**Tube-launched survey drone**

**Who needs it**
- Integrators of airborne weather and survey systems. They add their own instruments and release the aircraft from sonobuoy launchers.
- They need readings from low over the sea without sending a crewed aircraft down.

**What it is**
- An expendable, unarmed electric fixed-wing drone that leaves a tube folded and opens in the air.

**Must fit**
- A-size sonobuoy tube: 124 mm bore, 914 mm long.
- The launcher pushes it out nose first at 32 g.

**Targets**
- Payload: a customer's instrument of up to 0.9 kg in the nose.
- Standard fit, when no such instrument is carried: air temperature, humidity and pressure, surface temperature and local magnetic field, sent by radio.
- All-up mass below 7.5 kg with the instrument.
- One hour of flight at an average of 260 W from a 22.2 V supply, which suits the customers' chargers.
- Cruise at 25 m/s or more.
- Survives a brief 3 g pull-up after the drop.
- Ready to fly within 2 s of leaving the tube, without outside power.

**Handling and safety**
- Electronics stay off while it waits in the tube. The propeller must not start before the wings are open.
- A technician can unfold, test and repack it with a screwdriver, and can charge it without taking it apart.
- Works in rain and sea air.

**Volume and cost**
- 200 a year.
- Middle-priced. It is lost after one flight, so money goes only where the flight needs it.

**The maker**
- A metal and plastics workshop. It has no composite laminating.

# The design

**What the tube allows**

The tube decides nearly everything. I have a 62 mm radius, 914 mm of length and 32 g pushing every loose mass aft. In flight the load case is the 3 g pull-up. I design for 5.9 kg, but I expect nearer 6.4 kg, so I size the wings for that: 3 × 6.4 × 9.81 = 188 N.

At 28 m/s the air gives 480 Pa. With 0.216 m² of wing, level flight needs a lift coefficient of 63 / (480 × 0.216) = 0.61, which is reasonable. One pair of wings of that area, 88 mm in chord, would span 2.45 m, and each 1.23 m panel would be longer than the tube. So I use two pairs: 1,480 mm span in front and 1,070 mm behind. The front pair lies on top and folds aft. The rear pair lies under the tail and folds forward. Neither crosses the other, and the flat-sided body between them is 94 mm wide and about 70 mm deep.

The front pivot belongs at x = 250 mm from the nose for balance, but a 740 mm panel folded from there ends at 990 mm. I could cut 76 mm off each panel, or fix the pivot further forward and move the lift ahead of the weight. Instead the pivot rides on a carriage that stows 80 mm forward. The tips then end at 170 + 740 = 910 mm.

A nose propeller would take the payload's place and disturb the air being measured, so the propeller is a folding pusher.

**Wings without laminates**

Printed nylon wings would bend about forty times as far as aluminium ones of the same section. I mill them from 7075 plate, 5 mm thick at the root and up to 4.8 mm at the crown outboard, with a hollowed underside. In the pull-up each front wing carries 65 N. At 170 mm out, where the hollow is already 1.9 mm deep, the moment is 65/740 × 570²/2 = 14.3 N m. On a section modulus of roughly 100 mm³ that is about 150 MPa, well inside 7075. The price is flexibility: I estimate that the tips rise some 50 mm in level flight.

**Opening and stopping the wings**

A motor and gearbox for each pivot would add mass for one second of work. One clock spring per pivot turns both wings in opposite ways. One wing sits on a sleeve in two ball bearings, and the other on a shaft through that sleeve. The front wings swing forward against the wind. Drag on a panel is about 480 × 0.065 × 0.04 = 1.2 N at 0.37 m, or 0.46 N m, and the spring still has about 1.2 N m when open. The wind helps the rear pair.

The 10 mm shaft sees 65 × 0.37 = 24 N m in the pull-up. With its 5 mm bore that makes about 260 MPa, which would bend soft 304 stainless, so it is hardened 420. Hydraulic absorbers 30 mm from each axis take the last 18° of swing. Sprung pins then drop into notches in the stop discs.

Two soft springs push the carriage aft along 8 mm rods, with 39 N at the start and 17 N at the end. A leaf catch holds it there. At launch the carriage and front wings, some 1.25 kg, pull aft with 392 N plus the springs' 39 N. A finger on a stop disc hooks one 3 mm pin in the front rod bridge, 4.5 mm below its face. That bends the pin at about 730 MPa, so it is a hardened dowel. The finger lets go after the wings have turned 8°.

The parts set the order of opening. The tube's wall holds the wings and propeller blades shut. The folded front wings hold down a lug on each fin. The rear wings cover the belly blade, which carries the radio aerial. The fins fold forward, so in flight the wind presses them onto their stops.

**Control and thrust**

Elevons on the rear wings give pitch and roll. On the front wings their leads would have to follow the sliding carriage. Each servo stands on its wing root and folds with it, so no pushrod crosses the fold. Full dynamic pressure on a whole elevon gives 480 × 0.0114 × 0.0114 = 0.06 N m, against 0.25 N m rated at the hinge.

A bought outrunner drives the 360 mm propeller directly. If all 260 W reached the shaft at 8,000 rpm, the torque would be 0.31 N m; the motor is rated at 0.45. A pitch of 280 mm gives 37 m/s of pitch speed, above the cruise. Two packs of 22.2 V and 6.8 Ah hold 302 Wh.

**Body, nose and leads**

The fuselage is two moulded PC-ABS halves with 2.4 mm walls. Bulkheads, ribs and the sockets for the rod bridges come in the same shot, which replaces many bonded frames. The mould is dear at 200 a year. It asks for 0.6° of draft along the wingspan, and for small coves where walls meet the skin. Tray, sensor carrier, fins, hatch and tail cover are printed in PA12, which needs no tooling. Carriage, tail frame and brackets are milled, the nose ring is turned, and the dome is spun brass.

Four M4 inserts in the dome take the instrument. Seven brass plates of 85 g stand there otherwise, and one comes off for each 85 g fitted. An instrument that fills the dome also displaces the weather sensor board.

One loom runs aft between the packs. Leads have spare length in the nose and ahead of the power board, so they are plugged in with those units drawn out. Pitot and static hoses run in filled grooves in the right fin.

**Assembly and service**

The front wings are built on their carriage and slid sideways into the right shell. The left shell is threaded over its wing and bonded. I accept a seam that never opens again, since the aircraft flies once. Nose, packs and the bench-tested tail follow. The tail cover carries two switches, so it hangs on their lead until the tail is home. A hatch reaches the fuse and charging socket. Taking off the fins, hatch and arming plug lets the tail slide out and frees the packs. For repacking, 5 mm holes in the right side let a screwdriver draw back the lock pins and lift the carriage catch.

**Check against the brief**

- Tube: to be tested, though it fits on nominal sizes. Length is 910 mm. The upper folded wing's edge lies at √(44² + 42.9²) = 61.5 mm, so only 0.5 mm is left on the radius. Every aircraft must pass through a gauge tube.
- Launch at 32 g: to be tested. Each pack loads the tray with about 210 N, and one pin holds the carriage.
- Payload of 0.9 kg: met for mounting, on the four inserts. The printed carrier behind them, which then takes 0.9 × 32 × 9.81 = 283 N, is to be tested at 32 g.
- Mass below 7.5 kg: to be weighed. I expect under 7 kg with instrument and cables.
- One hour at 260 W: met on nominal capacity only, 302 / 260 = 1.16 h. Cold packs will eat into that, so a cold discharge at 12 A must show that 260 Wh are left.
- Cruise of 25 m/s: to be tested. With the brass plates in, I estimate the balance point at 395 to 400 mm and the neutral point at 403 mm. That margin is thin and stays open: if the autopilot can't cope with it, more brass must go into the nose. The drag at 25 m/s has still to be worked out against the 260 W.
- 3 g pull-up: met for stress in wings and shaft, also with the 5 % more weight that a full instrument brings: 158 MPa in the front wings, where 7075-T6 yields near 500, and 273 MPa in the shaft, where hardened 420 yields above 1,000. The rear wings carry 29 N each; 150 mm out, 4 N m on some 65 mm³ makes about 60 MPa. Wing flexing, the carriage and its sockets in the shell are to be tested.
- Open within 2 s: to be tested. A front wing's stopping torque of 18 N m puts 18 / 0.03 = 600 N on its absorber, exactly its rating. That leaves nothing in hand, so it needs a stronger absorber, which isn't in the model yet. Drag reaches the front spring's 1.2 N m at 28 × √(1.2 / 0.46) = 45 m/s. The buyer must say how fast the drop is; above that speed the spring has to grow too. The motor controller must also hold the propeller level while the front wings pass over it.
- Off in the tube: to be tested for the converters and the motor controller. A magnet on the outside of the tube, which is no part of the aircraft, must keep both converters off and be taken away before launch. If it were only disabled, the motor controller would stay connected to the packs, so the same magnet also holds off a transistor switch in its supply, on the power board. With 1 mΩ and the controller's limit of 28 A, that switch gives off 28² × 0.001 = 0.8 W.
- No early propeller start: met on nominal fields. Reed switches break the throttle line until the carriage is aft and all four wings are nearly locked. Switches at the front wings alone would let the propeller start with the rear ones still shut, so two more sit in the tail cover, beside magnets in the rear stop discs. They close at 2 mT. A locked rear wing gives its switch about 4 mT or more, and one that is 20° short gives less than 1 mT.
- Readings: sensors for air temperature, humidity, pressure, surface temperature and magnetic field are fitted, and so is the radio that sends them, its range untested. The magnetometer sits on the sensor board, 210 mm from the magnets on the front wings' stop discs. A magnet of 0.058 A m² adds 10⁻⁷ × 0.058 / 0.21³ = 0.6 µT there, and the two together up to 1.3 µT, to an earth's field of some 50 µT. That share stays the same once the wings are locked, so it is calibrated out with the wings open. How far motor current, steel parts and these magnets still disturb it has to be tested. Accuracy is to be tested.
- Repacking and charging: met for charging, through the hatch, whose two screws need a hex key until cross-recessed ones replace them. The folded right fin covers it, so the wings must be open first. To be tested for unfolding, checks and repacking by one technician. A screwdriver works the locks, but outside the tube the sprung wings would fly open and could strike the technician, so three straps, still to be drawn, must come in the box. One is 390 mm long from end to end, with a pocket at each end for a front wing's tip. It holds these wings 12° from shut while the carriage is pushed forward. The other two close round all four folded wings, 700 and 330 mm from the nose. The first holds each front wing with 2.4 / 0.53 = 4.5 N, the second each rear wing with 1.6 / 0.47 = 3.4 N. The aircraft goes in tail first, and each strap comes off when the tube's mouth reaches it. On the way out they go back on, until hands ease the wings open. None may stay on inside, where the wings have to open at launch. The straps are 2 mm thick, so a forgotten one jams at the mouth, where only 0.5 mm is left.
- Rain and sea air: to be tested. The wing slot and tail are open, so the belly has three drains, and the power board needs varnish.
- Cost: not costed, which must be done for 200 a year before release. The shell mould and the milled wings are the places to look first.

design.py (build123d, millimetres) builds the pieces and their assembly, and ends with product, the parts list, where each made piece names the folder of its shop programs. Its other words: bodies: what moves as one, the first standing still; joins: how the copies of a body hold; joints: a tree, each at 0 in the pose drawn; stops: copies that meet at the end of a range; loops: pins that close a linkage; followers: pushed along until they touch; springs: their two ends; cables: drawn only; order: each copy with the way it comes from, and how far; show: about six seconds of the product at work; stands: false if it is held, hung or bolted down; limbs: a latch, tab or flap that bends as part of its piece; yearly: how many are made in a year; spec: the ratings, loads, sizes and flows of such a product; drives: what moves each axis; tools: tool points with their payload; balances: it walks, flies, swims or balances; tolerances: datums, sizes and fits that matter, by piece. Part 1 of 4:

FILE: design.py
"""Tube-launched tandem-wing UAV: x runs from the nose to the tail, the left wings point to -y."""
import functools
import math

from build123d import *


AXIS_Z = 182  # body axis above the tip of the belly blade
LEFT, RIGHT = -1, 1
UP = (Align.CENTER, Align.CENTER, Align.MIN)
DOWN = (Align.CENTER, Align.CENTER, Align.MAX)
GLUE, LEAD_IN, PRESS = 0.1, 0.3, 0.02  # bond line, chamfer at the mouth of a seat, grip of a dowel or bearing

# Threads: size -> pitch, clearance hole. Every screw in metal goes in with thread locker
PITCH = {2: 0.4, 2.5: 0.45, 3: 0.5, 4: 0.7, 10: 1}
CLEAR = {2: 2.4, 2.5: 2.9, 3: 3.4, 4: 4.5}
SINK_D = 6.8  # countersink for ISO 10642 M3

# Fuselage, measured from the nose tip and the body axis
NOSE_R, RIM_X, TAIL_X, WALL = 59, 62, 733, 2.4
HALF_W, CROWN_Z, BELLY_Z, EDGE_R, ROOF_SLOPE = 47, 35.5, 34, 4, 7
DRAFT, SEAM_LEAN = 0.6, 1  # the shells are drawn from their moulds along y
SHUT_LEAN, COVE_R = 3, WALL / 2  # where a mould's halves shut on each other; at the roots of bulkheads, deck and sockets
BELLY_BLEND, SIDE_BLEND = (165, 240), (180, 285)  # where the round forebody becomes flat-sided
SLOT_X, BAY_END, DECK_Z, BAY_HALF = 119, 316, 34, 38.5
HOOD_WALL, HOOD_BASE, HOOD_END = 2, 38, 322
HOOD_EDGE = {LEFT: (39, 46), RIGHT: (34, 48.5)}  # y and z; the right wing lies on top, so its slot is higher
HOOD_ROWS = [(130, 43.2, 57.6), (150, 44.2, 58.4), (170, 45.2, 59.4), (195, 46.2, 60.5), (220, 47.5, 61.1), (245, 48.5, 60.8), (270, 50, 59.2), (295, 53.5, 56.2), (HOOD_END + 2, 62, 51)]  # x, half width, crown
RIB_T, RIB_XS, RIB_Y, RIB_Z, LOOM_GAP, LOOM_HOLE = 1.3, (350, 440, 530, 610, 680), 12.5, 27.8, 9, (-41, 18)  # inside the shells
DRAIN_D, DRAIN_X, DRAINS = 4, 160, [(330, 7), (690, 7)]  # under the wing bay, and at both ends of the room behind it
LAP_W, LAPS = 3, [(330, TAIL_X - 2, CROWN_Z), (262, 400, -BELLY_Z), (598, TAIL_X - 2, -BELLY_Z)]  # stepped seam: from, to, skin
COVER_WALL, SKIRT_Z = 1.8, -2
COVER_ROWS = [(TAIL_X, HALF_W, CROWN_Z, ROOF_SLOPE), (765, 44.5, 35.2, 9), (797, 40.5, 34.2, 9), (829, 34.5, 32, 12), (861, 27.5, 26.5, 32)]  # x, half width, crown, roof slope
COVER_SCREWS, COVER_BOSS = [(741, -37.5), (741, 37.5)], 9  # from below
HATCH, HATCH_AT, HATCH_T, HATCH_GAP, HATCH_SCREWS, KEYHOLE_D = (72, 38), (624, 5), 2.5, 0.4, 60, 5  # in the right side

# Nose
DOME_T, FITTING_TOP, FITTING_L, FITTING_BORE, NIPPLE_D = 0.8, 60.5, 13, 1.5, 3
INLET_TILT, INLET_D, INLET_HOLE, MOUTH_D, MOUTH_Z, MOUTH_SLOPE = 15, 30, 24, 1.3, 56.7, 14  # its mouth faces the wind
SPOT_W, SPOT_AT, SPOT_RUN = 2, 9.5, 3  # spot face at the mouth, open to the top: width, distance from the passage, run-out
OUTLET_TILT, OUTLET_TURN, OUTLET_D, OUTLET_HOLE = 12, 30, 14, 8  # left of the belly, where the dome sucks
RING_X, RING_FLANGE_X, RING_END, RING_SEAT, RING_BORE, RING_THROAT, RING_THREAD = 57, 69, 79, 112.8, 106, 97, 7
RING_GROOVE_X, RING_GROOVE_W, RING_GROOVE_D, RING_SCREW_X = 66, 2.8, 110, 76
RING_SCREWS = (-20, 20, 140)  # from the belly toward the right; their heads are bedded in sealant
PAYLOAD_X, PAYLOAD_HOLES, PILLAR_D = 35, (52, 36), 10  # the dome is the payload's bay, with four M4 fixings
TRIM_D, TRIM_T, TRIM_PLATES = 80, 2, 7
WINDOW_D, WINDOW_T, LOOM_WAYS = 12.7, 1, [(-3, 3, 4), (-3, -3.5, 1.8)]  # ways through the bulkhead: y, z, diameter
CARRIER_HOLES = [(y, z) for y in (-49.5, 49.5) for z in (-17, 17)]
CARRIER_WALL_X, CARRIER_R, CARRIER_WINDOWS, STAY = (53, 57), 48, (34, 32, 14), (36, 17)  # windows: z, width, height; stays: inner y, z
SHELF_END, SHELF_HALF, SHELF_Z, SHELF_T, EAR_T, EAR_H = 117, 46, -13.5, 2.5, 4, 44
AUTOPILOT, AUTOPILOT_X, MOUNT = (56, 90, 20), 87, (48, 80, 5)
AUTOPILOT_SOCKETS = {"loom": (108, 28), "radio": (100, -28), "sensors": (70, -7)}
RADIO, RADIO_X, RADIO_HOLES, RADIO_SOCKET_Y, AERIAL_SOCKET = (38, 74, 14), 76.2, 60, -26, (88, -20)
THERMOMETER_AT, THERMOMETER_D, THERMOMETER_Z, THERMOMETER_WINDOW = (106.5, 14), 18, (-51, -18), 13
SENSOR_BOARD, SENSOR_HOLES, SENSOR_POST, BOARD_T = 38, 30.5, 5, 1.6
GNSS, GNSS_X = (25, 25, 8), 100
SENSOR_PLUGS = {"autopilot": (-7, -15), "thermometer": (15, 3)}  # on the board
MAGNETOMETER, MAGNETOMETER_AT = (3, 3, 1), (6, 11)
CELL, CELL_AT, CELL_WALL, CELL_PORT_Z, CELL_NIPPLE = (10, 9, 10), (-12, 0), 1, 7, 5

# Wings, which this shop doesn't lay up; 7075 plate
FRONT_X, FRONT_Z, FRONT_CHORD, FRONT_HALF = 250, 36.5, 88, 740
REAR_X, REAR_Z, REAR_CHORD, REAR_HALF = 800, -36, 80, 535
ROOT_T, ROOT_R, ROOT_GAP, NOSE_T, TRAIL_T, LAND = 5, 21, 0.5, 0.9, 0.6, 4
PEAK, RAMP = 0.36, 0.62  # chord fractions of the crown and of the start of the straight rear face
FRONT_ROOT, REAR_ROOT, LOBE = 48, 46, (36, 36.5)
# station along the span, heights of crown, ramp and trailing edge, camber of the underside
FRONT_ROWS = [(-22, 9, 7.2, TRAIL_T, 0), (24, 9, 7.2, TRAIL_T, 0), (FRONT_ROOT + 2, 4.8, 3.9, TRAIL_T, 0), (170, 4.8, 3.9, TRAIL_T, 1.9), (FRONT_HALF + 1, 4.8, 3.9, TRAIL_T, 2.9)]
REAR_ROWS = [(-22, 8, 7.5, 7, 0), (38, 8, 7.5, 7, 0), (62, 4.8, 2.2, TRAIL_T, 0), (150, 4.4, 2.2, TRAIL_T, 1.4), (330, 3.4, 2.2, TRAIL_T, 1.5), (REAR_HALF + 1, 3.4, 2.2, TRAIL_T, 1.8)]
HINGE_X, HINGE_GAP, ELEVON_ROOT, STRIP, STRIP_ROOT = 17, 0.3, 38, (466, 14, 0.3), 65  # elevon
HINGE_BEVEL, HINGE_LAND, HINGE_PIN, HINGE_NOTCH = 30, 0.4, (2, 12), ((14, 21.3), (25.6, 44))  # a pin at the horn takes the pushrod's force

# Wing pivot, z from the face of the sleeve's flange toward the wings
FLANGE_D, FLANGE_T, FLANGE_PCD, PILOT_D, FLANGE_SCREWS = 40, 3.5, 30, 17, 4  # the screws end under the root faces, which pass each other in folding
BEARING_D, BEARING_W, BEARING_RIM, BEARING_LAND = 26, 5, 28, 19.9  # F6803
BEARING_SEAT, JOURNAL_D = BEARING_D - PRESS, PILOT_D - 0.02  # N7; the sleeve slides through both rings and is bonded with retaining compound
SHAFT_D, SLEEVE_BORE, RUN, SPIGOT_PLAY, END_THREAD, SHAFT_HOLLOW = 10, 12, 0.04, 0.12, 9, (5, 45)
BUSH_L, BUSH_OVER = 10, 0.04  # wrapped bushes are sold this much over their H7 seats
SLEEVE_WAY = 11  # between the bushes
BARREL_R, BARREL_TOP, PLATE_TOP, PLATE_Z = 16, -5, -34, -39
DISC_T, DISC_R, RECESS_R, DISC_FILLET, SLEEVE_AF, SHAFT_AF = 4, 27, 21, 1.6, 15, 7  # four flats each
FLATS_PLAY, FLAT_BAND = 0.06, 0.015  # across the sleeve's flats; each flat and each side of its disc's eye is finished to within this band
SLEEVE_DISC_Z, SHAFT_DISC_Z = -42.5, -61.5  # middle planes
SPRING_Z = (SLEEVE_DISC_Z + SHAFT_DISC_Z) / 2
NOTCH_X, NOTCH_W = 17.8, 4.25
LIGHTENING_R, LIGHTENING_D, LIGHTENING_ANGLES = 17, 9, (115, 155, 195, 235)
# One clock spring, greased, opens both wings of a pair: thickness, turns, preload. Front 1.2 N m open and 2.4 stowed, rear 1.0 and 1.6
SPIRALS, SPIRAL_W, TANG_BEND, HOOK_LEG = ((1, 7, 200), (0.8, 7, 325)), 14, 1.6, 3
HUB_D, HUB_H, TANG_SLOT, TANG_X, DOWEL_R, DOWEL_ANGLE, SPRING_DOWEL = 19, 14.4, 3.2, 6.5, 23, 45, (4, 18)
STRIKER_X, STRIKER_Y, STRIKER_W, STRIKER_H = (1, 10), 30, 6, 10.5
MAGNET, MAGNET_X = (3, 8), 4
ABSORBER_D, ABSORBER_X, ABSORBER_CAP, ABSORBER_STROKE, ABSORBER_RESERVE = 10, (14.5, 54), (6, 4), 10, 0.5  # it brakes the last 18 degrees
BLOCK_X, BLOCK_HALF, BLOCK_H, FOOT_X, FOOT_HALF, FOOT_T = (22.5, 47.5), 5, 26.5, 30, 20, 3
BAR_X, BAR_HALF, BAR_H, BAR_HOLE = 40.5, 37, 20, (15.5, 11, 10)  # the block's cross bar; its holes: y, z, diameter
BLOCK_SCREWS = [(34, y) for y in (-16, -9, 9, 16)]
LOCK_LIFT, LOCK_TIP, LOCK_SHOULDER, LOCK_BACK, LOCK_SEAT, LOCK_GRIP, LOCK_END = 3.3, 18.1, 21.6, 30.5, 44.5, 50.9, 52.5  # a blade draws a pin back by the clip at LOCK_GRIP
LOCK_NOSE_D, LOCK_D, LOCK_TAIL_D, LOCK_GUIDE_D, LOCK_ROOM_D = 4, 5, 2.5, 5.1, 4.3
LOCK_SPRING = dict(wire=0.4, outer=4, active_coils=12, free_length=19, fitted_length=LOCK_SEAT - LOCK_BACK)

# Wing carriage: slides forward in the slot so that the folded wings fit the tube. Damping grease between
# the bushes of each slider holds it to about 0.4 m/s on its way aft
TRAVEL, ROD_D, ROD_Y, ROD_Z, BUSH_D, SLIDER_X, SLIDER_W, BUFFER_T = 80, 8, 29, -30, 10, (17, 46), 16, 7
BRIDGE_T, BRIDGE_H, BRIDGE_HALF, BRIDGE_HOLES, SOCKET_Y, SOCKET_WALL, STOP_L = 10, 16, 44.4, (15, 9), 37.5, 1.6, 10
BRIDGE_XS = (FRONT_X - BARREL_R - TRAVEL - STOP_L - BRIDGE_T / 2, FRONT_X + SLIDER_X[1] + BUFFER_T + BRIDGE_T / 2)
BRIDGE_Z = FRONT_Z + ROD_Z
SLIDE_SPRING = dict(wire=1, outer=14, active_coils=29, free_length=185, fitted_length=FRONT_X + SLIDER_X[0] - BRIDGE_XS[0] - BRIDGE_T / 2)
TOOTH_X, TOOTH_HALF, TOOTH_H, TOOTH_RAMP = (30, 38), 5, 2, 3  # the catch drops in front of this
CATCH_T, CATCH_HALF, CATCH_BAR, CATCH_PLAY, CATCH_SCREW_Y, CATCH_LIFT = 0.3, 11.5, 6, 0.8, 6, 6.5
KEYWAY_X, KEYWAY_W, KEYWAY_DEPTH = TOOTH_X[0] - 3, 9, 2  # across the right slider, so that a screwdriver gets under the catch
# While the wings are shut, a finger on the front sleeve's disc holds the carriage forward by a hardened pin in the front bridge; it lets go after 8 degrees
STOW_PIN, STOW_PIN_Y, STOW_PIN_SEAT, FINGER_W, FINGER_TIP = (3, 12), -4, 5, 3.8, -6.5
REED, REED_AT = (4, 4, 15), (FRONT_X + 7, 40, FRONT_Z + SPRING_Z)
REAR_REED_AT = (REAR_X - 10, 36.5, 18.5)  # in the tail cover, above the motor's leads

# Elevon drive, x from the rear pivot and s outward along the span
SERVO, SERVO_EARS, SERVO_HOLES, SERVO_OFFSET, SERVO_BELOW, EAR_THICK = (22.8, 12.2, 22.7), 32.3, 27.8, 5.3, 15.9, 2.5
SERVO_X, SERVO_Z, SERVO_ARM, BRACKET_S, BRACKET_T, BRACKET_X, BRACKET_H = 20, -19.3, 12, 29.4, 6, (9.5, 33.5), 32.6
BRACKET_SCREW_X, BRACKET_DOWEL_X, BRACKET_DOWEL_D = 30, 24, 2.5
TOE_X, TOE_STEM_X, HINGE_PIN_SEAT = (14.6, 19.6), 18, HINGE_PIN[0] + 0.025  # the bracket's toe carries the elevon's pin, bonded with retaining compound
HORN_S, HORN_T, HORN_HOLE, HORN_JAWS, JAW_DEPTH, HOLE_PLAY = 40, 1.5, (32, 7), (21.5, 32), 3.5, 0.05
ROD_WIRE, ROD_BEND, ROD_LEG = 1.5, 2.25, 4
ROD_S = HORN_S + HORN_T + ROD_BEND + 0.15
WING_Z = {RIGHT: REAR_Z - ROOT_T, LEFT: REAR_Z - 2 * ROOT_T - ROOT_GAP}  # undersides of the rear wings
ROD_LENGTH = {side: SERVO_Z + SERVO_OFFSET - z - HORN_HOLE[1] for side, z in WING_Z.items()}

# Fins and belly blade, from their pins
FIN_X, FIN_Z, FIN_Y, FIN_ROOT, FIN_TIP, FIN_TE, FIN_CHORDS, FIN_T = 709, 17, 47.3, -10, 243, 15, (61, 31), (6.4, 5)
HINGE_SEAT, HEEL_X, HEEL_BEVEL, EYE_D, EYE_H = 5.55, 13.5, (1.8, 1.2), 9, 1
LUG_W, LUG_X, LUG_REACH = 12, (16.4, 19.2), 9.3  # folded, the lug at a fin's tip lies under the front wings, which hold it down until they have swung clear
BOSS_T, BOSS_R, PIN_D, HINGE_BUSH_D = 6.6, 13, 4, 5.5
PROBE_D, PROBE_WALL, PROBE_L, PROBE_X, PROBE_YS = 3, 0.45, 39, -49, (208, 233)  # static probe, pitot
HOSE_D, HOSE_XS, HOSE_BEND, HOSE_LEAN, STATIC_PORT = 2, (-1.6, 1.6), 6, 5.6, (0.8, 14)  # a hose for each; side holes of the static probe
# Torsion springs: wire, radius, pitch, turns, leg
FIN_CURL, FIN_PRELOAD = (1.2, 7.5, 1.55, 8.25, 10), 135  # 120 N mm upright, 200 folded
BLADE_CURL, BLADE_PRELOAD, POCKET = (0.9, 6, 1, 5.25, 10), 55, 3.9  # 30 N mm down, 80 folded
CHEEK_T, CHEEK_W, POST_X, POST_Y, POST_H, FIN_SCREWS = 2, 15, (10.1, 19), (-37, -10.1), 7.2, [(14.6, -20), (14.6, -31)]
DUCT_EXIT, DUCT_WINDOW, SWING_W = (-21.4, -2), (6.1, 10), 6.5  # where the hoses leave the right fin, and the slot that they swing in; the left slot lets in cooling air
BLADE_X, BLADE_Z, BLADE_CHORD, BLADE_T, AERIAL_R, AERIAL_D = 424, -19, 27, 4, 10.3, 1.8
WELL_X, WELL_HALF, WELL_TOP, WELL_FLANGE = (406, 592), 8, -2, 12

# Battery and equipment tray
PACK, PACK_X, PACK_Y, PACK_PLAY, PAD, PACK_LEAD_Z = (215, 34, 54), 318, 26.8, 0.8, (30, 32, 3), 16
TRAY_X, TRAY_HALF, TRAY_T, BULKHEAD_X = PACK_X + PACK[0] + 2, 42, 2, 697
FLOOR_Z, RAIL_H, STOP_T, STOP_Y, LONGERON = TRAY_T - RIB_Z, 16, 4, 11, (6, 5.5)  # the tray is a box frame that takes the packs' 32 g at launch
POWER_BOARD, POWER_X, POWER_HOLES, POWER_POST = 76, 637, 67, 5
POWER_PLUGS = {"left pack": (-29.5, 7), "right pack": (-13.5, 7), "charger": (-34.7, 24), "arming": (2, 20), "motor": (29, 7), "loom": (-26, -32), "airspeed": (-6, -32), "reeds": (6, -32), "rear reeds": (14.5, -32), "throttle": (20, -32),
               "wake": (-34.5, -26), "left servo": (33, -23), "right servo": (33, -12)}  # first pins, on the board
XT60_PITCH, XT60_H, PH_PITCH, PH_H, FUSE_AT = 7.2, 16, 2, 6, (-17, 30)
ZH_PITCH, ZH_H = 1.5, 4.5  # throttle and reed switches take JST ZH, so that neither fits the PH socket of a servo or of the air data module
CONTROLLER, CONTROLLER_X, TIE_YS = (28, 58, 12), 700, (-10, 10)
ARMING_X, ARMING_Y, ARMING_Z, ARMING_HOLES = 572, 24, -17, 24
AIRSPEED, AIRSPEED_Z, WAKE_AT, SLACK_X = (22, 18, 12), 10, (560, -18), 568

# Tail frame and propeller drive
FRAME_FLANGE_T, FRAME_HALF, KEEL_HALF, KEEL_HOLES, KEEL_HOLE_D = 5, 36, 3, [(-50, -17), (-29, -17)], 17
FRAME_SCREWS = [(y, z) for y in (-27, 27) for z in (-9, -21)]
FRAME_VENTS, VENT_D, GROMMET_WALL = [(-13, -15), (13, -15)], 11, 0.9
DECK_SLOTS = [(-38, 29, 30, 14), (3, 26, 40, 11)]  # x, y, length, width
PORT_R, PORT_W, PORT_SWEEP, PORT_AT = 16, 5, 30, 45  # slots in the motor plate
MOTOR_PLATE_X, MOTOR_PLATE_T, MOTOR_RELIEF, PLATE_THREAD, MOTOR_PLATE_SCREWS = 834, 4, 9, 7, [(-26.5, 0.5), (26.5, 0.5), (0, -26.5)]
MOTOR_D, MOTOR_H, MOTOR_PCD, MOTOR_SHAFT, HUB_PCD = 46.4, 30, 25, 5, 12
YOKE_X, YOKE_T, YOKE_W, YOKE_R, FORK_W, FORK_FLOOR = MOTOR_PLATE_X + MOTOR_PLATE_T + MOTOR_H, 8, 15, 44, 8.2, 4.6
YOKE_HOLES, YOKE_HOLE_D, PROP_PIN_HOLE = (18, 30), 8, 3.1
PROP_R, PROP_PITCH, PROP_ANGLE, BLADE_FOLD = 180, 280, 29, 85
PROP_WIRE, PROP_COIL_R, PROP_COIL_PITCH, PROP_TURNS, PROP_PRELOAD, PROP_LEG_X, PROP_LEG_BEND = 0.6, 4.35, 0.65, 7, 130, 9.3, 3.2  # opening springs, 14 N mm open and 23 folded
PROP_SPACER = (6, 3.2, 6)
PROP_ROWS = [(52, 7.6, 6, 0), (62, 15, 4.6, 2), (78, 25, 3.6, 4), (100, 30, 3, 4.5), (125, 28, 2.4, 3.5), (150, 21, 1.8, 2), (168, 13, 1.3, 1), (PROP_R, 3, 0.8, 0)]  # radius, chord, thickness, bow


def sin(degrees):
    return math.sin(math.radians(degrees))


def cos(degrees):
    return math.cos(math.radians(degrees))


def span(x, y, z, mode=Mode.ADD):
    """A box between the limits given for each axis."""
    return add(Solid.make_box(*(abs(b - a) for a, b in (x, y, z)), Plane((min(x), min(y), min(z)))), mode=mode)


def facing(at, way, x_dir=None):
    """A place at a point, with its z along a direction."""
    return Location(Plane(at, x_dir=x_dir, z_dir=way))


def turned(profile):
    """A solid of revolution about z from (radius, z) corners."""
    with BuildPart() as part:
        with BuildSketch(Plane.XZ):
            Polygon(*profile, align=None)
        revolve(axis=Axis.Z)
    return part.part


def rod(d, z0, z1, lead=0.0):
    """A round bar along z with a lead-in at both ends."""
    r = d / 2
    return turned([(0, z0), (r - lead, z0), (r, z0 + lead), (r, z1 - lead), (r - lead, z1), (0, z1)] if lead else [(0, z0), (r, z0), (r, z1), (0, z1)])


def seat(d, z0, z1):
    """The room of a through seat along z, with a lead-in at both mouths."""
    r = d / 2
    return turned([(0, z0), (r + LEAD_IN, z0), (r, z0 + LEAD_IN), (r, z1 - LEAD_IN), (r + LEAD_IN, z1), (0, z1)])


def tapped(d, depth):
    """The room of a blind tapped hole that goes down from z = 0."""
    core = (d - PITCH[d]) / 2
    return turned([(0, 0), (d / 2, 0), (d / 2, -depth), (core, -depth), (core, -depth - 3 * PITCH[d]), (0, -depth - 3 * PITCH[d])])


def sunk(depth):
    """The room of a countersunk M3 clearance hole that goes down from z = 0."""
    return turned([(0, 1), (SINK_D / 2, 1), (SINK_D / 2, 0), (CLEAR[3] / 2, (CLEAR[3] - SINK_D) / 2), (CLEAR[3] / 2, -depth), (0, -depth)])


def arc_about(radius, middle, sweep):
    return Edge.make_three_point_arc(*[(radius * cos(a), radius * sin(a)) for a in (middle - sweep / 2, middle, middle + sweep / 2)])


def flange_holes():
    return PolarLocations(FLANGE_PCD / 2, FLANGE_SCREWS, 45)


# ---------------------------------------------------------------- fuselage skin

def square_corner(half, crown, slope=ROOF_SLOPE, r=EDGE_R):
    """Height at the seam, then (y, z, lean of the normal) at both ends of the edge radius."""
    y = half - r + r * sin(slope)
    z = crown - y * math.tan(math.radians((slope + SEAM_LEAN) / 2))
    return crown, y, z, slope, half, z - r * cos(slope), 90


ROUND_CORNER = (NOSE_R, NOSE_R * sin(40), NOSE_R * cos(40), 40, NOSE_R * sin(66), NOSE_R * cos(66), 66)
ROOF_CORNER, BELLY_CORNER = square_corner(HALF_W, CROWN_Z), square_corner(HALF_W, BELLY_Z)


def arcs(x, knots, inset, side):
    """Tangent arcs through (y, z, lean of the normal), moved in by the inset."""
    places = [(Vector(x, side * max(y - inset * sin(a), 0), z - inset * cos(a)), Vector(0, side * cos(a), -sin(a)), a) for y, z, a in knots]
    edges = []
    for (p, u, a), (q, v, b) in zip(places, places[1:]):
        handle = (q - p).length / 3 / cos((b - a) / 4) ** 2
        edges.append(Edge.make_bezier(p, p + u * handle, q - v * handle, q))
    return edges


def section(x, upper=ROOF_CORNER, lower=BELLY_CORNER, inset=0.0, side=0):
    """A cross-section of roof, edge, side, edge and belly: one side of it, or both."""
    knots = [(0, upper[0], SEAM_LEAN), upper[1:4], upper[4:], (lower[4], -lower[5], 180 - lower[6]), (lower[1], -lower[2], 180 - lower[3]), (0, -lower[0], 180 - SEAM_LEAN)]
    edges = arcs(x, knots, inset, side or RIGHT)
    return Wire(edges + ([Edge.make_line(edges[-1] @ 1, edges[0] @ 0)] if side else arcs(x, knots, inset, LEFT)[::-1]))


def blended(x, limits, corner):
    t = min(max((x - limits[0]) / (limits[1] - limits[0]), 0), 1)
    return [a + (b - a) * t * t * (3 - 2 * t) for a, b in zip(ROUND_CORNER, corner)]


def body_skin(side, inset):
    start, end = RIM_X - 2 - inset, TAIL_X + 2 + inset
    stations = [start + (end - start) * k / 48 for k in range(49)]
    return Solid.make_loft([section(x, blended(x, SIDE_BLEND, ROOF_CORNER), blended(x, BELLY_BLEND, BELLY_CORNER), inset, side) for x in stations])


def hood_skin(side, inset):
    """It rises out of the round forebody and roofs the wing pivot."""
    wires = []
    for x, half, crown in HOOD_ROWS:
        lean = 2 * math.degrees(math.atan2(crown - HOOD_BASE, half)) - SEAM_LEAN
        roof, = arcs(x + inset / 2, [(0, crown, SEAM_LEAN), (half, HOOD_BASE, lean)], inset, side)
        foot = Vector(x + inset / 2, 0, (roof @ 1).Z)
        wires.append(Wire([roof, Edge.make_line(roof @ 1, foot), Edge.make_line(foot, roof @ 0)]))
    return Solid.make_loft(wires)


def tube_skin(x0, x1, inset=0.0):
    return Solid.extrude(Face(section(x0, inset=inset)), (x1 - x0, 0, 0))


def along_x(d, x0, x1):
    return Solid.make_cylinder(d / 2, x1 - x0, Plane.YZ.offset(x0))


def drafted(x, y, z, side, grows=1, true_at=None):
    """A box on one side of the seam that grows outward by the draft, or shrinks; it has its sizes at true_at, or at its inner end."""
    wires = []
    for level in y:
        g = grows * (level - (y[0] if true_at is None else true_at)) * math.tan(math.radians(DRAFT))
        wires.append(Wire.make_polygon([(a, side * level, b) for a, b in ((x[0] - g, z[0] - g), (x[1] + g, z[0] - g), (x[1] + g, z[1] + g), (x[0] - g, z[1] + g))]))
    return Solid.make_loft(wires, ruled=True)


def ring_screw(angle):
    way = Vector(0, sin(angle), -cos(angle))
    return facing(Vector(RING_SCREW_X, 0, 0) + way * NOSE_R, way)


FIN_PLACE = {side: facing((FIN_X, side * FIN_Y, FIN_Z), (0, side, 0), (1, 0, 0)) for side in (LEFT, RIGHT)}
LOCK_ZS = (SLEEVE_DISC_Z, SHAFT_DISC_Z)
KEY_X = (BLOCK_X[1] + LOCK_GRIP) / 2
# To stow the wings, a screwdriver reaches the lock pins and the carriage's catch through holes in the right side
FRONT_KEYHOLES = [*[(FRONT_X + KEY_X, FRONT_Z + z) for z in LOCK_ZS], (FRONT_X + KEYWAY_X, BRIDGE_Z + BRIDGE_H / 2 - KEYWAY_DEPTH / 4)]
REAR_KEYHOLES = [(REAR_X - KEY_X, REAR_Z - z + 1) for z in LOCK_ZS]


def keyhole(x, z):
    return Solid.make_cylinder(KEYHOLE_D / 2, 30, Plane((x, HALF_W + 3, z), z_dir=(0, -1, 0)))


def spring_pocket(curl, hand=1, arbor=True):
    """Room for a coil round its arbor, and the groove that takes the leg which leaves it on +x."""
    wire, radius, _, _, leg = curl
    with BuildSketch() as pocket:
        Circle(radius + wire / 2 + 0.6)
        with Locations((radius, hand * leg / 2)):
            Rectangle(wire + 0.3, leg + 1)
        if arbor:
            Circle(radius - wire / 2 - 0.9, mode=Mode.SUBTRACT)
    return pocket.sketch


def swing_slot(side):
    """Room for a fin's hoses through the quarter turn that it folds."""
    x, y = DUCT_EXIT
    with BuildSketch() as slot:
        SlotArc(Edge.make_three_point_arc(*[(x * cos(a) - y * sin(a), -side * (x * sin(a) + y * cos(a))) for a in (0, 45, 90)]), SWING_W)
    return slot.sketch


def wing_slot(side):
    """It runs out behind the hood. Under the hood its floor and ceiling close in toward the seam."""
    draft, lean, (edge_y, edge_z) = math.tan(math.radians(DRAFT)), math.tan(math.radians(SHUT_LEAN)), HOOD_EDGE[side]
    wires = []
    for y, slope in ((-1, lean), (BAY_HALF, 0), (70, draft)):
        front, back, floor, ceiling = SLOT_X + (BAY_HALF - y) * draft, HOOD_END + 5, DECK_Z + (BAY_HALF - y) * slope, edge_z + (y - edge_y) * lean
        wires.append(Wire.make_polygon([(x, side * y, z) for x, z in ((front, floor), (back, floor), (back, ceiling), (front, ceiling))]))
    return Solid.make_loft(wires, ruled=True).clean()


@functools.cache
def shell_outside(side):
    """All that the mould's cavity forms: the skin with the wing slot and the holes in its side."""
    across = (-1, 70)
    with BuildPart() as outside:
        add(body_skin(side, 0))
        add(hood_skin(side, 0) & drafted((RIM_X, HOOD_END), across, (HOOD_BASE + 2, 80), side, -1, 0))
        add(drafted((RIM_X, TAIL_X), across, (-80, 80), side, -1, 0), mode=Mode.INTERSECT)
        add(wing_slot(side), mode=Mode.SUBTRACT)
        with BuildSketch(Plane(FIN_PLACE[side])):
            add(spring_pocket(FIN_CURL, side, arbor=False))
            with Locations(*[(x, -side * y) for x, y in FIN_SCREWS]):
                Circle(CLEAR[3] / 2)
            add(swing_slot(side))
            if side == RIGHT:
                with Locations((ARMING_X - FIN_X, FIN_Z - ARMING_Z)):
                    RectangleRounded(17.4, 9.8, 1)  # arming plug
                with Locations((HATCH_AT[0] - FIN_X, FIN_Z - HATCH_AT[1])):
                    RectangleRounded(HATCH[0] + 2 * HATCH_GAP, HATCH[1] + 2 * HATCH_GAP, 6 + HATCH_GAP)
        extrude(amount=-WALL - 0.6, mode=Mode.SUBTRACT)
    return outside.part


def wall_roots(room, skin):
    """The edges along which the bulkheads, the deck's underside and the outsides of the sockets meet the skin."""
    across = lambda e: abs((e @ 0).X - (e @ 1).X) < 1 and SLOT_X - WALL < e.center().X < BAY_END + 1
    level = lambda e, z: all(abs((e @ t).Z - z) < 0.3 for t in (0, 1))
    levels = (DECK_Z - WALL, *(BRIDGE_Z + way * (BRIDGE_H / 2 + GLUE + SOCKET_WALL) for way in (-1, 1)))
    in_socket = lambda p: abs(p.Z - BRIDGE_Z) < BRIDGE_H / 2 + 2 * GLUE and any(abs(p.X - x) < BRIDGE_T / 2 + 2 * GLUE for x in BRIDGE_XS)
    edges = [e for e in room.edges() if across(e) or any(level(e, z) for z in levels)]
    return [e for e in edges if abs(e.center().Y) > 1 and not in_socket(e.center()) and skin.shell().distance_to(e.center()) < 0.01]


@functools.cache
def shell_room(side):
    """All that the mould's core forms: the room, less bulkheads, deck, ribs and sockets. It runs on past the shell's openings.."""
    high, bay, skin = (-70, 70), (SLOT_X + 2.6, BAY_END - 1.9), body_skin(side, WALL)
    with BuildPart() as room:
        add(skin)
        add(hood_skin(side, HOOD_WALL))
        add(drafted((bay[0] - 1, bay[1]), (0, BAY_HALF), (20, DECK_Z + 3), side, -1, BAY_HALF))  # mouth of the wing bay
        add(drafted((SLOT_X, BAY_END - 1), (BAY_HALF, 70), (DECK_Z - WALL, DECK_Z + 4), side), mode=Mode.SUBTRACT)  # deck
        add(drafted((SLOT_X - 0.6, bay[0] - 1.2), (-1, 70), high, side) - along_x(LOOM_HOLE[1], 0, TAIL_X).moved(Pos(0, 0, LOOM_HOLE[0])), mode=Mode.SUBTRACT)
        add(drafted((bay[1], BAY_END - 0.2), (LOOM_GAP, 70), (-70, DECK_Z + 3), side), mode=Mode.SUBTRACT)
        for x in BRIDGE_XS:  # sockets of the rod bridges, with a rib to stop their ends
            half = lambda play: ((x - BRIDGE_T / 2 - play, x + BRIDGE_T / 2 + play), (BRIDGE_Z - BRIDGE_H / 2 - play, BRIDGE_Z + BRIDGE_H / 2 + play))
            (xs, zs), (outer_xs, outer_zs) = half(GLUE), half(GLUE + SOCKET_WALL)
            add(drafted(outer_xs, (SOCKET_Y, 70), outer_zs, side) - drafted(xs, (SOCKET_Y - 1, 71), zs, side, -1, BRIDGE_HALF), mode=Mode.SUBTRACT)
            add(drafted(outer_xs, (BRIDGE_HALF + 0.3, 70), (BRIDGE_Z - RIB_T / 2, BRIDGE_Z + RIB_T / 2), side), mode=Mode.SUBTRACT)
        fillet(wall_roots(room, skin), COVE_R)
        for x in RIB_XS:  # the packs and the tray slide on these
            for z in ((-50, -RIB_Z - 0.35), (RIB_Z + 0.35, 50)):
                add(drafted((x - RIB_T / 2, x + RIB_T / 2), (RIB_Y, 50), z, side), mode=Mode.SUBTRACT)
        x, y, z = REED_AT
        add(drafted((x - RIB_T / 2, x + RIB_T / 2), (y + REED[1] / 2, 70), (z - REED[2] / 2, z + REED[2] / 2), side), mode=Mode.SUBTRACT)
        if side == LEFT:
            for x0, x1, z in LAPS:
                span((x0 - 0.2, x1 + 0.2), (0, side * (LAP_W - GLUE)), (z - math.copysign(WALL / 2 - GLUE / 2, z), z - math.copysign(2 * WALL, z)))
        add(drafted((WELL_X[0] - GLUE, WELL_X[1] + GLUE), (0, WELL_HALF + GLUE), (-40, -20), side, -1, WELL_HALF))
        with Locations((DRAIN_X, 0, -NOSE_R)):
            Cylinder(DRAIN_D / 2, 4 * WALL)
    return room.part


def shell_tongues():
    """The right shell's steps that reach under the left one's."""
    with BuildPart() as tongues:
        for x0, x1, z in LAPS:
            span((x0, x1), (0, LEFT * (LAP_W - 3 * GLUE)), (z - math.copysign(WALL / 2 + GLUE / 2, z), z - math.copysign(WALL - GLUE, z)))
    return tongues.part


def make_shell(side):
    """Half of the fuselage."""
    with BuildPart() as shell:
        add(shell_outside(side))
        add(shell_room(side), mode=Mode.SUBTRACT)
        if side == RIGHT:
            add(shell_tongues())
            with Locations((*THERMOMETER_AT, -45)):
                Cylinder(THERMOMETER_WINDOW / 2, 20, align=DOWN, mode=Mode.SUBTRACT)  # the thermometer looks down here
            for x, z in FRONT_KEYHOLES:
                add(keyhole(x, z), mode=Mode.SUBTRACT)
            with Locations(*[(x, y, -BELLY_Z) for x, y in DRAINS]):
                Cylinder(DRAIN_D / 2, 4 * WALL, mode=Mode.SUBTRACT)
        with Locations(*[ring_screw(a) for a in RING_SCREWS if a * side > 0]):
            add(sunk(4), mode=Mode.SUBTRACT)
    return shell.part


def make_hatch():
    """Over the fuse, the charging socket and the packs' plugs."""
    with BuildPart() as hatch:
        with BuildSketch():
            RectangleRounded(*HATCH, 6)
        extrude(amount=HATCH_T)
        with Locations((0, 0, HATCH_T)), GridLocations(HATCH_SCREWS, 1, 2, 1):
            add(sunk(HATCH_T), mode=Mode.SUBTRACT)
    return hatch.part


def cover_skin(inset):
    rows = [(x + (k == len(COVER_ROWS) - 1) * bool(inset) - (k == 0) * bool(inset), *rest) for k, (x, *rest) in enumerate(COVER_ROWS)]
    return Solid.make_loft([section(x, square_corner(half, crown, slope), square_corner(half, BELLY_Z), inset) for x, half, crown, slope in rows])


DECK_TOP = REAR_Z - PLATE_Z


def make_tail_cover():
    with BuildPart() as room:
        add(cover_skin(COVER_WALL))
        for x, y in COVER_SCREWS:
            span((x - COVER_BOSS / 2, x + COVER_BOSS / 2), (y - math.copysign(COVER_BOSS / 2, y), 2 * y), (DECK_TOP, DECK_TOP + COVER_BOSS), Mode.SUBTRACT)
        x, y, z = REAR_REED_AT
        for side in (LEFT, RIGHT):  # pads for the reed switches
            span((x - REED[0] / 2, x + REED[0] / 2), (side * (y + REED[1] / 2), side * 60), (z - REED[2] / 2, z + REED[2] / 2), Mode.SUBTRACT)
    with BuildPart() as cover:
        add(cover_skin(0))
        add(room.part, mode=Mode.SUBTRACT)
        split(bisect_by=Plane.XY.offset(SKIRT_Z))
        with Locations(*[(x, y, DECK_TOP) for x, y in COVER_SCREWS]):
            Cylinder(2, 10, align=UP, mode=Mode.SUBTRACT)  # M3 inserts
        for x, z in REAR_KEYHOLES:
            add(keyhole(x, z), mode=Mode.SUBTRACT)
    return cover.part


# ---------------------------------------------------------------- nose

INLET_WAY = Vector(-sin(INLET_TILT), 0, cos(INLET_TILT))
OUTLET_WAY = Vector(-sin(OUTLET_TILT), -cos(OUTLET_TILT) * sin(OUTLET_TURN), -cos(OUTLET_TILT) * cos(OUTLET_TURN))
INLET_PLACE, OUTLET_PLACE = facing((NOSE_R, 0, 0), INLET_WAY, (0, 1, 0)), facing((NOSE_R, 0, 0), OUTLET_WAY)
DOME_HOLES = [(Vector(way.Z, -way.Y, way.X), d) for way, d in ((INLET_WAY, INLET_HOLE), (OUTLET_WAY, OUTLET_HOLE))]


def make_nose_dome():
    """z runs aft from the tip; the inlet's hole lies toward +x."""
    with BuildPart() as dome:
        for r, mode in ((NOSE_R, Mode.ADD), (NOSE_R - DOME_T, Mode.SUBTRACT)):
            with BuildSketch(Plane.XZ):
                with BuildLine():
                    RadiusArc((0, NOSE_R - r), (r, NOSE_R), -r)
                    Polyline((r, NOSE_R), (r, RIM_X), (0, RIM_X), (0, NOSE_R - r))
                make_face()
            revolve(axis=Axis.Z, mode=mode)
        for way, d in DOME_HOLES:
            with Locations(facing((0, 0, NOSE_R), way)):
                Cylinder(d / 2, NOSE_R + 1, align=UP, mode=Mode.SUBTRACT)
    return dome.part


def make_trim_weight():
    """One plate of the dummy payload. The stack puts the balance point at x = 395, ahead of the neutral point at 403."""
    with BuildPart() as weight:
        with BuildSketch():
            Circle(TRIM_D / 2)
            with GridLocations(*PAYLOAD_HOLES, 2, 2):
                Circle(CLEAR[4] / 2, mode=Mode.SUBTRACT)
        extrude(amount=TRIM_T)
    return weight.part


FITTING_END = FITTING_TOP - FITTING_L
MOUTH_WAY = Vector(0, cos(MOUTH_SLOPE), sin(MOUTH_SLOPE))
SPOT_CENTRE = Vector(0, 0, MOUTH_Z) + MOUTH_WAY * SPOT_AT


def fitting_profile(d, hole):
    """Nipple, spigot and a head that lies on the rim of the dome's hole; z runs outward from the dome's centre."""
    rim, r = math.sqrt(NOSE_R ** 2 - (hole / 2) ** 2), (hole - GLUE) / 2
    return [(NIPPLE_D / 2 - 0.4, FITTING_END), (NIPPLE_D / 2, FITTING_END + 0.4), (NIPPLE_D / 2, rim - 4), (r - 0.5, rim - 4), (r, rim - 3.5), (r, rim), (d / 2, rim), (d / 2, FITTING_TOP - 1.3), (d / 2 - 4, FITTING_TOP)]


def make_air_inlet():
    with BuildPart() as inlet:
        add(turned([(0, FITTING_END), *fitting_profile(INLET_D, INLET_HOLE), (0, FITTING_TOP)]))
        add(rod(FITTING_BORE, FITTING_END, MOUTH_Z + FITTING_BORE / 2), mode=Mode.SUBTRACT)
        with Locations(facing((0, 0, MOUTH_Z), MOUTH_WAY)):
            Cylinder(MOUTH_D / 2, INLET_D, align=UP, mode=Mode.SUBTRACT)
        with BuildSketch(Plane(SPOT_CENTRE, x_dir=(-1, 0, 0), z_dir=MOUTH_WAY)):
            SlotCenterPoint((0, SPOT_RUN / 2), (0, 0), SPOT_W)
        extrude(amount=INLET_D / 2, mode=Mode.SUBTRACT)
    return inlet.part


def make_air_outlet():
    with BuildPart() as outlet:
        add(turned([(FITTING_BORE / 2, FITTING_END), *fitting_profile(OUTLET_D, OUTLET_HOLE), (FITTING_BORE / 2, FITTING_TOP)]))
    return outlet.part


def make_flow_cell():
    """A cap over the humidity and temperature chip, through which the outside air runs from inlet to outlet."""
    with BuildPart() as cell:
        Box(*CELL, align=UP)
        fillet(cell.edges().filter_by(Axis.Z), CELL_WALL)
        with Locations(facing((0, 0, CELL_PORT_Z), (1, 0, 0))):
            Cylinder(NIPPLE_D / 2 + 0.2, CELL[0] + 2 * CELL_NIPPLE)
            Cylinder(FITTING_BORE / 2, CELL[0] + 2 * CELL_NIPPLE, mode=Mode.SUBTRACT)
        Box(CELL[0] - 2 * CELL_WALL, CELL[1] - 2 * CELL_WALL, CELL[2] - CELL_WALL, align=UP, mode=Mode.SUBTRACT)
    return cell.part


RING_NOSE = [(NOSE_R - DOME_T - GLUE - 0.4, RING_X), (NOSE_R - DOME_T - GLUE, RING_X + 1), (NOSE_R - DOME_T - GLUE, RIM_X)]


def make_nose_ring():
    r, groove = RING_SEAT / 2, RING_GROOVE_D / 2
    with BuildPart() as ring:
        add(turned([(RING_BORE / 2, RING_X), *RING_NOSE, (r, RIM_X), (r, RING_GROOVE_X), (groove, RING_GROOVE_X), (groove, RING_GROOVE_X + RING_GROOVE_W), (r, RING_GROOVE_X + RING_GROOVE_W),
                    (r, RING_END - 0.8), (r - 0.8, RING_END), (RING_THROAT / 2, RING_END), (RING_THROAT / 2, RING_FLANGE_X), (RING_BORE / 2, RING_FLANGE_X)]))
        with Locations(*[(z, -y, RING_END) for y, z in CARRIER_HOLES]):
            add(tapped(3, RING_THREAD), mode=Mode.SUBTRACT)
        for a in RING_SCREWS:
            with Locations(facing((-r * cos(a), -r * sin(a), RING_SCREW_X), (-cos(a), -sin(a), 0))):
                Cylinder(1.5, 12, align=DOWN, mode=Mode.SUBTRACT)  # M3
    return ring.part


SHELF_TOP = SHELF_Z + SHELF_T
RADIO_SCREWS = [(RADIO_X, i * RADIO_HOLES / 2) for i in (-1, 1)]


def make_sensor_carrier():
    """A wall with the payload's pillars and the sensor board ahead of it, and the shelf of the avionics behind. It goes through the ring from the back."""
    front, back = CARRIER_WALL_X
    with BuildPart() as carrier:
        with BuildSketch(Plane.YZ.offset(front)):
            Circle(CARRIER_R)
            with GridLocations(1, 2 * CARRIER_WINDOWS[0], 1, 2):
                SlotOverall(*CARRIER_WINDOWS[1:], mode=Mode.SUBTRACT)
        extrude(amount=back - front)
        span((back, SHELF_END), (-SHELF_HALF, SHELF_HALF), (SHELF_Z, SHELF_TOP))
        for side in (LEFT, RIGHT):
            span((back, RING_END), (side * STAY[0], side * (STAY[0] + 7.5)), (STAY[1], STAY[1] + SHELF_T))
        with BuildSketch(Plane.YZ.offset(RING_END)):  # ears on the ring's flange
            Circle(RING_SEAT / 2 - 0.8)
            Rectangle(2 * NOSE_R, EAR_H, mode=Mode.INTERSECT)
            Rectangle(2 * STAY[0] + 4, EAR_H, mode=Mode.SUBTRACT)
            with Locations((0, (SHELF_TOP + STAY[1]) / 2)):
                Rectangle(AUTOPILOT[1] + 3, STAY[1] - SHELF_TOP, mode=Mode.SUBTRACT)
            with Locations(*CARRIER_HOLES):
                Circle(CLEAR[3] / 2, mode=Mode.SUBTRACT)
        extrude(amount=EAR_T)
        with Locations(facing((front, 0, 0), (-1, 0, 0), (0, 1, 0))):
            with GridLocations(*PAYLOAD_HOLES, 2, 2):
                Cylinder(PILLAR_D / 2, front - PAYLOAD_X, align=UP)
            with GridLocations(SENSOR_HOLES, SENSOR_HOLES, 2, 2):
                Cylinder(2.75, SENSOR_POST, align=UP)
                Cylinder(0.85, 3 * SENSOR_POST, mode=Mode.SUBTRACT)
        with Locations(facing((PAYLOAD_X, 0, 0), (-1, 0, 0), (0, 1, 0))), GridLocations(*PAYLOAD_HOLES, 2, 2):
            Cylinder(2.5, 12, align=DOWN, mode=Mode.SUBTRACT)  # M4 inserts
        with Locations((*THERMOMETER_AT, SHELF_Z)):  # socket of the thermometer
            Cylinder(THERMOMETER_D / 2 + 2, 20, align=DOWN)
            Cylinder(THERMOMETER_D / 2 - 2, 20, mode=Mode.SUBTRACT)
        with Locations((*THERMOMETER_AT, THERMOMETER_Z[1])):
            Cylinder(THERMOMETER_D / 2 + GLUE, 20, align=DOWN, mode=Mode.SUBTRACT)
        with Locations(*[(x, y, SHELF_TOP) for x, y in RADIO_SCREWS]):
            add(sunk(4), mode=Mode.SUBTRACT)
        span((THERMOMETER_AT[0] - 2, THERMOMETER_AT[0] + 2), (THERMOMETER_AT[1], THERMOMETER_AT[1] + THERMOMETER_D), (THERMOMETER_Z[1] - 1, SHELF_Z), Mode.SUBTRACT)  # its lead
    return carrier.part


def bare_board(size, pitch, hole, pegs=()):
    with BuildPart() as board:
        with BuildSketch():
            Rectangle(size, size)
            with GridLocations(pitch, pitch, 2, 2):
                Circle(hole / 2, mode=Mode.SUBTRACT)
            for peg in pegs:
                with Locations(peg):
                    Circle(1.2, mode=Mode.SUBTRACT)
        extrude(amount=BOARD_T)
    return board.part


def make_sensor_board():
    return bare_board(SENSOR_BOARD, SENSOR_HOLES, 2.7)


def make_power_board():
    return bare_board(POWER_BOARD, POWER_HOLES, 3.2, [(FUSE_AT[0] + 6.4, FUSE_AT[1] - 1.25)])


def pad(length, width, thickness):
    with BuildPart() as part:
        with BuildSketch():
            RectangleRounded(length, width, 2)
        extrude(amount=thickness)
    return part.part


def make_autopilot_mount():
    return pad(*MOUNT)


def make_battery_pad():
    return pad(*PAD)


# ---------------------------------------------------------------- wings

def wing_curves(chord, row, hollow_end):
    """Control points (x, z) of a section: two curves and a straight ramp on top, and the hollow underneath."""
    _, crown, ramp, trail, camber = row
    x = lambda f: (f - 0.5) * chord
    slope = (trail - ramp) / (1 - RAMP)
    a, b = x(0) + LAND, hollow_end - LAND
    return ([(x(0), NOSE_T), (x(0.05), NOSE_T + 0.7 * (crown - NOSE_T)), (x(0.2), crown), (x(PEAK), crown)],
            [(x(PEAK), crown), (x(PEAK + 0.1), crown), (x(RAMP - 0.08), ramp - 0.08 * slope), (x(RAMP), ramp)],
            [(x(RAMP), ramp), (x(1), trail)],
            [(b, 0), (a + 0.62 * (b - a), 0.95 * camber), (a + 0.25 * (b - a), 1.65 * camber), (a, 0)])


def wing_panel(side, chord, rows, hollow_end):
    wires = []
    for row in rows:
        curves = [[(x, side * row[0], z) for x, z in curve] for curve in wing_curves(chord, row, hollow_end)]
        trail, nose = (chord / 2, side * row[0], 0), (-chord / 2, side * row[0], 0)
        lines = [curves[2], (curves[2][-1], trail), (trail, curves[3][0]), (curves[3][-1], nose), (nose, curves[0][0])]
        edges = [Edge.make_bezier(*curves[0]), Edge.make_bezier(*curves[1]), *(Edge.make_line(*p) for p in lines[:3]), Edge.make_bezier(*curves[3]), *(Edge.make_line(*p) for p in lines[3:])]
        wires.append(Wire(edges))
    return Solid.make_loft(wires, ruled=True)


def root_tangent(x, s, way):
    """Where a line from the corner (x, s) touches the round root."""
    a = math.atan2(s, x) + way * math.acos(ROOT_R / math.hypot(x, s))
    return ROOT_R * math.cos(a), ROOT_R * math.sin(a)


def front_plan(side):
    c = FRONT_CHORD / 2
    with BuildSketch() as plan:
        Circle(ROOT_R)
        corners = [root_tangent(c, FRONT_ROOT, -1), (c, FRONT_ROOT), (c, FRONT_HALF), (-c, FRONT_HALF), (-c, FRONT_ROOT), root_tangent(-c, FRONT_ROOT, 1)]
        Polygon(*[(x, side * s) for x, s in corners][::side], align=None)
    return plan.sketch


def rear_plan(side):
    c, cut, neck = REAR_CHORD / 2, HINGE_X - HINGE_GAP / 2, 4 - ROOT_R
    inner, (xs, ss) = [(neck, REAR_ROOT), (neck, math.sqrt(ROOT_R ** 2 - neck ** 2))], HINGE_NOTCH
    with BuildSketch() as plan:
        Circle(ROOT_R)
        corners = [root_tangent(LOBE[0], 26, -1), (LOBE[0], 26), LOBE, (cut, LOBE[1]), (cut, REAR_HALF), (-c, REAR_HALF), (-c, REAR_ROOT), inner[0], (neck, 0)]
        Polygon(*[(x, side * s) for x, s in corners][::side], align=None)
        fillet([v for v in plan.vertices() if any(math.dist((v.X, side * v.Y), p) < 0.01 for p in inner)], 3.2)
        with Locations((sum(xs) / 2, side * sum(ss) / 2)):
            SlotOverall(ss[1] - ss[0], xs[1] - xs[0], rotation=90, mode=Mode.SUBTRACT)
    return plan.sketch


def wing(panel, plan, bracket_side=0):
    with BuildPart() as part:
        extrude(plan, amount=ROOT_T, dir=(0, 0, 1))
        add(panel, mode=Mode.INTERSECT)
        add(seat(PILOT_D, 0, ROOT_T), mode=Mode.SUBTRACT)
        with flange_holes():
            Cylinder(1.5, 3 * ROOT_T, mode=Mode.SUBTRACT)  # M3
        if bracket_side:
            s = bracket_side * (BRACKET_S + BRACKET_T / 2)
            with Locations(facing((BRACKET_SCREW_X, s, 0), (0, 0, -1))):
                add(sunk(ROOT_T + 1), mode=Mode.SUBTRACT)
            with Locations((BRACKET_DOWEL_X, s)):
                Cylinder((BRACKET_DOWEL_D - PRESS) / 2, 3 * ROOT_T, mode=Mode.SUBTRACT)
    return part.part


def make_front_wing(side):
    return wing(wing_panel(side, FRONT_CHORD, FRONT_ROWS, FRONT_CHORD / 2), front_plan(side))


def make_rear_wing(side):
    return wing(wing_panel(side, REAR_CHORD, REAR_ROWS, HINGE_X - HINGE_GAP / 2), rear_plan(side), side)


RAMP_SLOPE = (TRAIL_T - REAR_ROWS[-1][2]) / (1 - RAMP) / REAR_CHORD


def ramp_z(x):
    """Height of the rear wing's straight upper face."""
    return TRAIL_T + (x - REAR_CHORD / 2) * RAMP_SLOPE


HINGE_Z = ramp_z(HINGE_X) + STRIP[2] / 2
BEVEL_H = ramp_z(HINGE_X + HINGE_GAP / 2) - HINGE_LAND
BEVEL_W = BEVEL_H * math.tan(math.radians(HINGE_BEVEL))

def make_elevon(side):
    """Its front edge all but touches the wing under the hinge strip, and is bevelled below."""
    front, back = HINGE_X + HINGE_GAP / 2, REAR_CHORD / 2
    with BuildPart() as elevon:
        with BuildSketch(Plane.XZ.offset(-side * ELEVON_ROOT)):
            Polygon((front, BEVEL_H), (front + BEVEL_W, 0), (back, 0), (back, TRAIL_T), (front, ramp_z(front)), align=None)
        extrude(amount=REAR_HALF - ELEVON_ROOT, dir=(0, side, 0))
        with BuildSketch():  # the horn slides on at this corner
            with Locations((HORN_JAWS[0] - 6, side * (HORN_S + HORN_T + 1.6 - 6))):
                RectangleRounded(12, 12, 1.6)
        extrude(amount=ROOT_T, mode=Mode.SUBTRACT)
    return elevon.part


def make_hinge_strip():
    with BuildPart() as strip:
        Box(*STRIP, align=UP)
    return strip.part


def make_elevon_horn():
    """Its eye turns on the hinge pin, and its jaws grip the elevon from above and below."""
    (a, b), (x, z) = HORN_JAWS, HORN_HOLE
    with BuildPart() as horn:
        with BuildSketch():
            Polygon((HINGE_X, HINGE_Z), (HINGE_X + 0.8, 0.3), (a - 1, -JAW_DEPTH), (a + 2, -JAW_DEPTH), (b, -1.5), (b, -GLUE / 2), (a, -GLUE / 2), (a, ramp_z(a) + GLUE / 2), (b + 2, ramp_z(b + 2) + GLUE / 2),
                    (x + 2.5, z), (x - 1, z + 2.3), (HINGE_X, HINGE_Z + 1.6), align=None)
            with Locations(HORN_HOLE):
                Circle(2.8)
                Circle((ROD_WIRE + HOLE_PLAY) / 2, mode=Mode.SUBTRACT)
            with Locations((HINGE_X, HINGE_Z)):
                Circle(2.2)
                Circle((HINGE_PIN[0] + HOLE_PLAY) / 2, mode=Mode.SUBTRACT)
        extrude(amount=HORN_T)
    return horn.part


def make_pushrod(side):
    """A wire with both ends bent toward +y."""
    length, r = ROD_LENGTH[side], ROD_BEND
    with BuildPart() as wire:
        with BuildLine() as path:
            FilletPolyline((0, r + ROD_LEG), (0, 0), (length, 0), (length, r + ROD_LEG), radius=r)
        with BuildSketch(Plane((0, r + ROD_LEG, 0), z_dir=(0, -1, 0))):
            Circle(ROD_WIRE / 2)
        sweep(path=path.line)
    return wire.part


def bracket_foot(side):
    return WING_Z[side] + ROOT_T - SERVO_Z


def make_servo_bracket(side):
    """x aft from the pivot, y up from the servo's middle. The left one stands on the lower wing, on a taller foot."""
    with BuildPart() as bracket:
        with BuildSketch() as outline:
            with Locations((sum(BRACKET_X) / 2, 0)):
                Rectangle(BRACKET_X[1] - BRACKET_X[0], BRACKET_H)
            fillet(outline.vertices().group_by(Axis.Y)[-1] + outline.vertices().group_by(Axis.Y)[0].sort_by(Axis.X)[:1], 3)
            foot = bracket_foot(side)
            sole, body = foot - ROOT_T, -BRACKET_H / 2
            over = [(TOE_STEM_X, body), (TOE_STEM_X, foot - 0.3), (TOE_X[0], foot - 0.3)] if side == LEFT else [(TOE_X[0], body)]  # the folded right wing reaches in over the left toe
            Polygon((TOE_X[0], sole), (TOE_X[1], sole), (TOE_X[1], foot), (BRACKET_X[1], foot), (BRACKET_X[1], 0), (over[0][0], 0), *over, align=None)
            fillet([outline.vertices().sort_by_distance((*corner, 0))[0] for corner in [(TOE_X[1], foot), *over[:2]]], 1.6)
            with Locations((HINGE_X, sole + HINGE_Z)):
                Circle(HINGE_PIN_SEAT / 2, mode=Mode.SUBTRACT)
            with Locations((SERVO_X, 0)):
                RectangleRounded(SERVO[1] + 0.8, SERVO[0] + 0.8, 1.6, mode=Mode.SUBTRACT)
                with Locations((0, -SERVO_HOLES / 2), (0, SERVO_HOLES / 2)):
                    Circle(1, mode=Mode.SUBTRACT)  # M2
        extrude(amount=BRACKET_T)
        with Locations(facing((BRACKET_SCREW_X, foot, BRACKET_T / 2), (0, -1, 0))):
            add(tapped(3, 7), mode=Mode.SUBTRACT)
        with Locations(facing((BRACKET_DOWEL_X, foot, BRACKET_T / 2), (0, -1, 0))):
            Cylinder(BRACKET_DOWEL_D / 2 + 0.025, 3.2, align=DOWN, mode=Mode.SUBTRACT)
    return bracket.part


# ---------------------------------------------------------------- wing pivot

SLEEVE_END, SHAFT_END = SLEEVE_DISC_Z - DISC_T / 2 + 0.2, SHAFT_DISC_Z - DISC_T / 2 + 0.2
SLEEVE_FLATS_Z, SHAFT_FLATS_Z = SLEEVE_DISC_Z + DISC_T / 2 + 0.2, SHAFT_DISC_Z + DISC_T / 2 + HUB_H
OUTER_Z = ROOT_T + ROOT_GAP  # the second wing's root begins here
SPIGOT_R = (PILOT_D - SPIGOT_PLAY) / 2
SLEEVE_PROFILE = [(JOURNAL_D / 2 - 0.4, SLEEVE_END), (JOURNAL_D / 2, SLEEVE_END + 0.4), (JOURNAL_D / 2, -FLANGE_T - 0.5), (BEARING_LAND / 2, -FLANGE_T - 0.5), (BEARING_LAND / 2, -FLANGE_T), (FLANGE_D / 2, -FLANGE_T),
                  (FLANGE_D / 2, 0), (SPIGOT_R, 0), (SPIGOT_R, ROOT_T - 0.4), (SPIGOT_R - 0.4, ROOT_T)]
SHAFT_TOP = OUTER_Z + ROOT_T + FLANGE_T
SHAFT_PROFILE = [((SHAFT_D - RUN) / 2 - 0.4, SHAFT_END), ((SHAFT_D - RUN) / 2, SHAFT_END + 0.4), ((SHAFT_D - RUN) / 2, OUTER_Z), (SPIGOT_R - 0.4, OUTER_Z), (SPIGOT_R, OUTER_Z + 0.4),
                 (SPIGOT_R, OUTER_Z + ROOT_T), (FLANGE_D / 2, OUTER_Z + ROOT_T), (FLANGE_D / 2, SHAFT_TOP)]


def four_flats(across, z0, z1):
    """What is milled away to leave them."""
    with BuildPart() as waste:
        with BuildSketch(Plane.XY.offset(z0)):
            Circle(PILOT_D)
            Rectangle(across, across, mode=Mode.SUBTRACT)
        extrude(amount=z1 - z0)
    return waste.part


def make_pivot_sleeve():
    with BuildPart() as sleeve:
        add(turned([(SLEEVE_WAY / 2, SLEEVE_END), *SLEEVE_PROFILE, (SLEEVE_WAY / 2, ROOT_T)]))
        for z in (SLEEVE_END, ROOT_T - BUSH_L):
            add(rod(SLEEVE_BORE, z, z + BUSH_L), mode=Mode.SUBTRACT)
        add(four_flats(SLEEVE_AF - FLATS_PLAY, SLEEVE_END, SLEEVE_FLATS_Z), mode=Mode.SUBTRACT)
        with Locations(facing((0, 0, -FLANGE_T), (0, 0, -1), (1, 0, 0))), flange_holes():
            add(sunk(FLANGE_T), mode=Mode.SUBTRACT)
    return sleeve.part
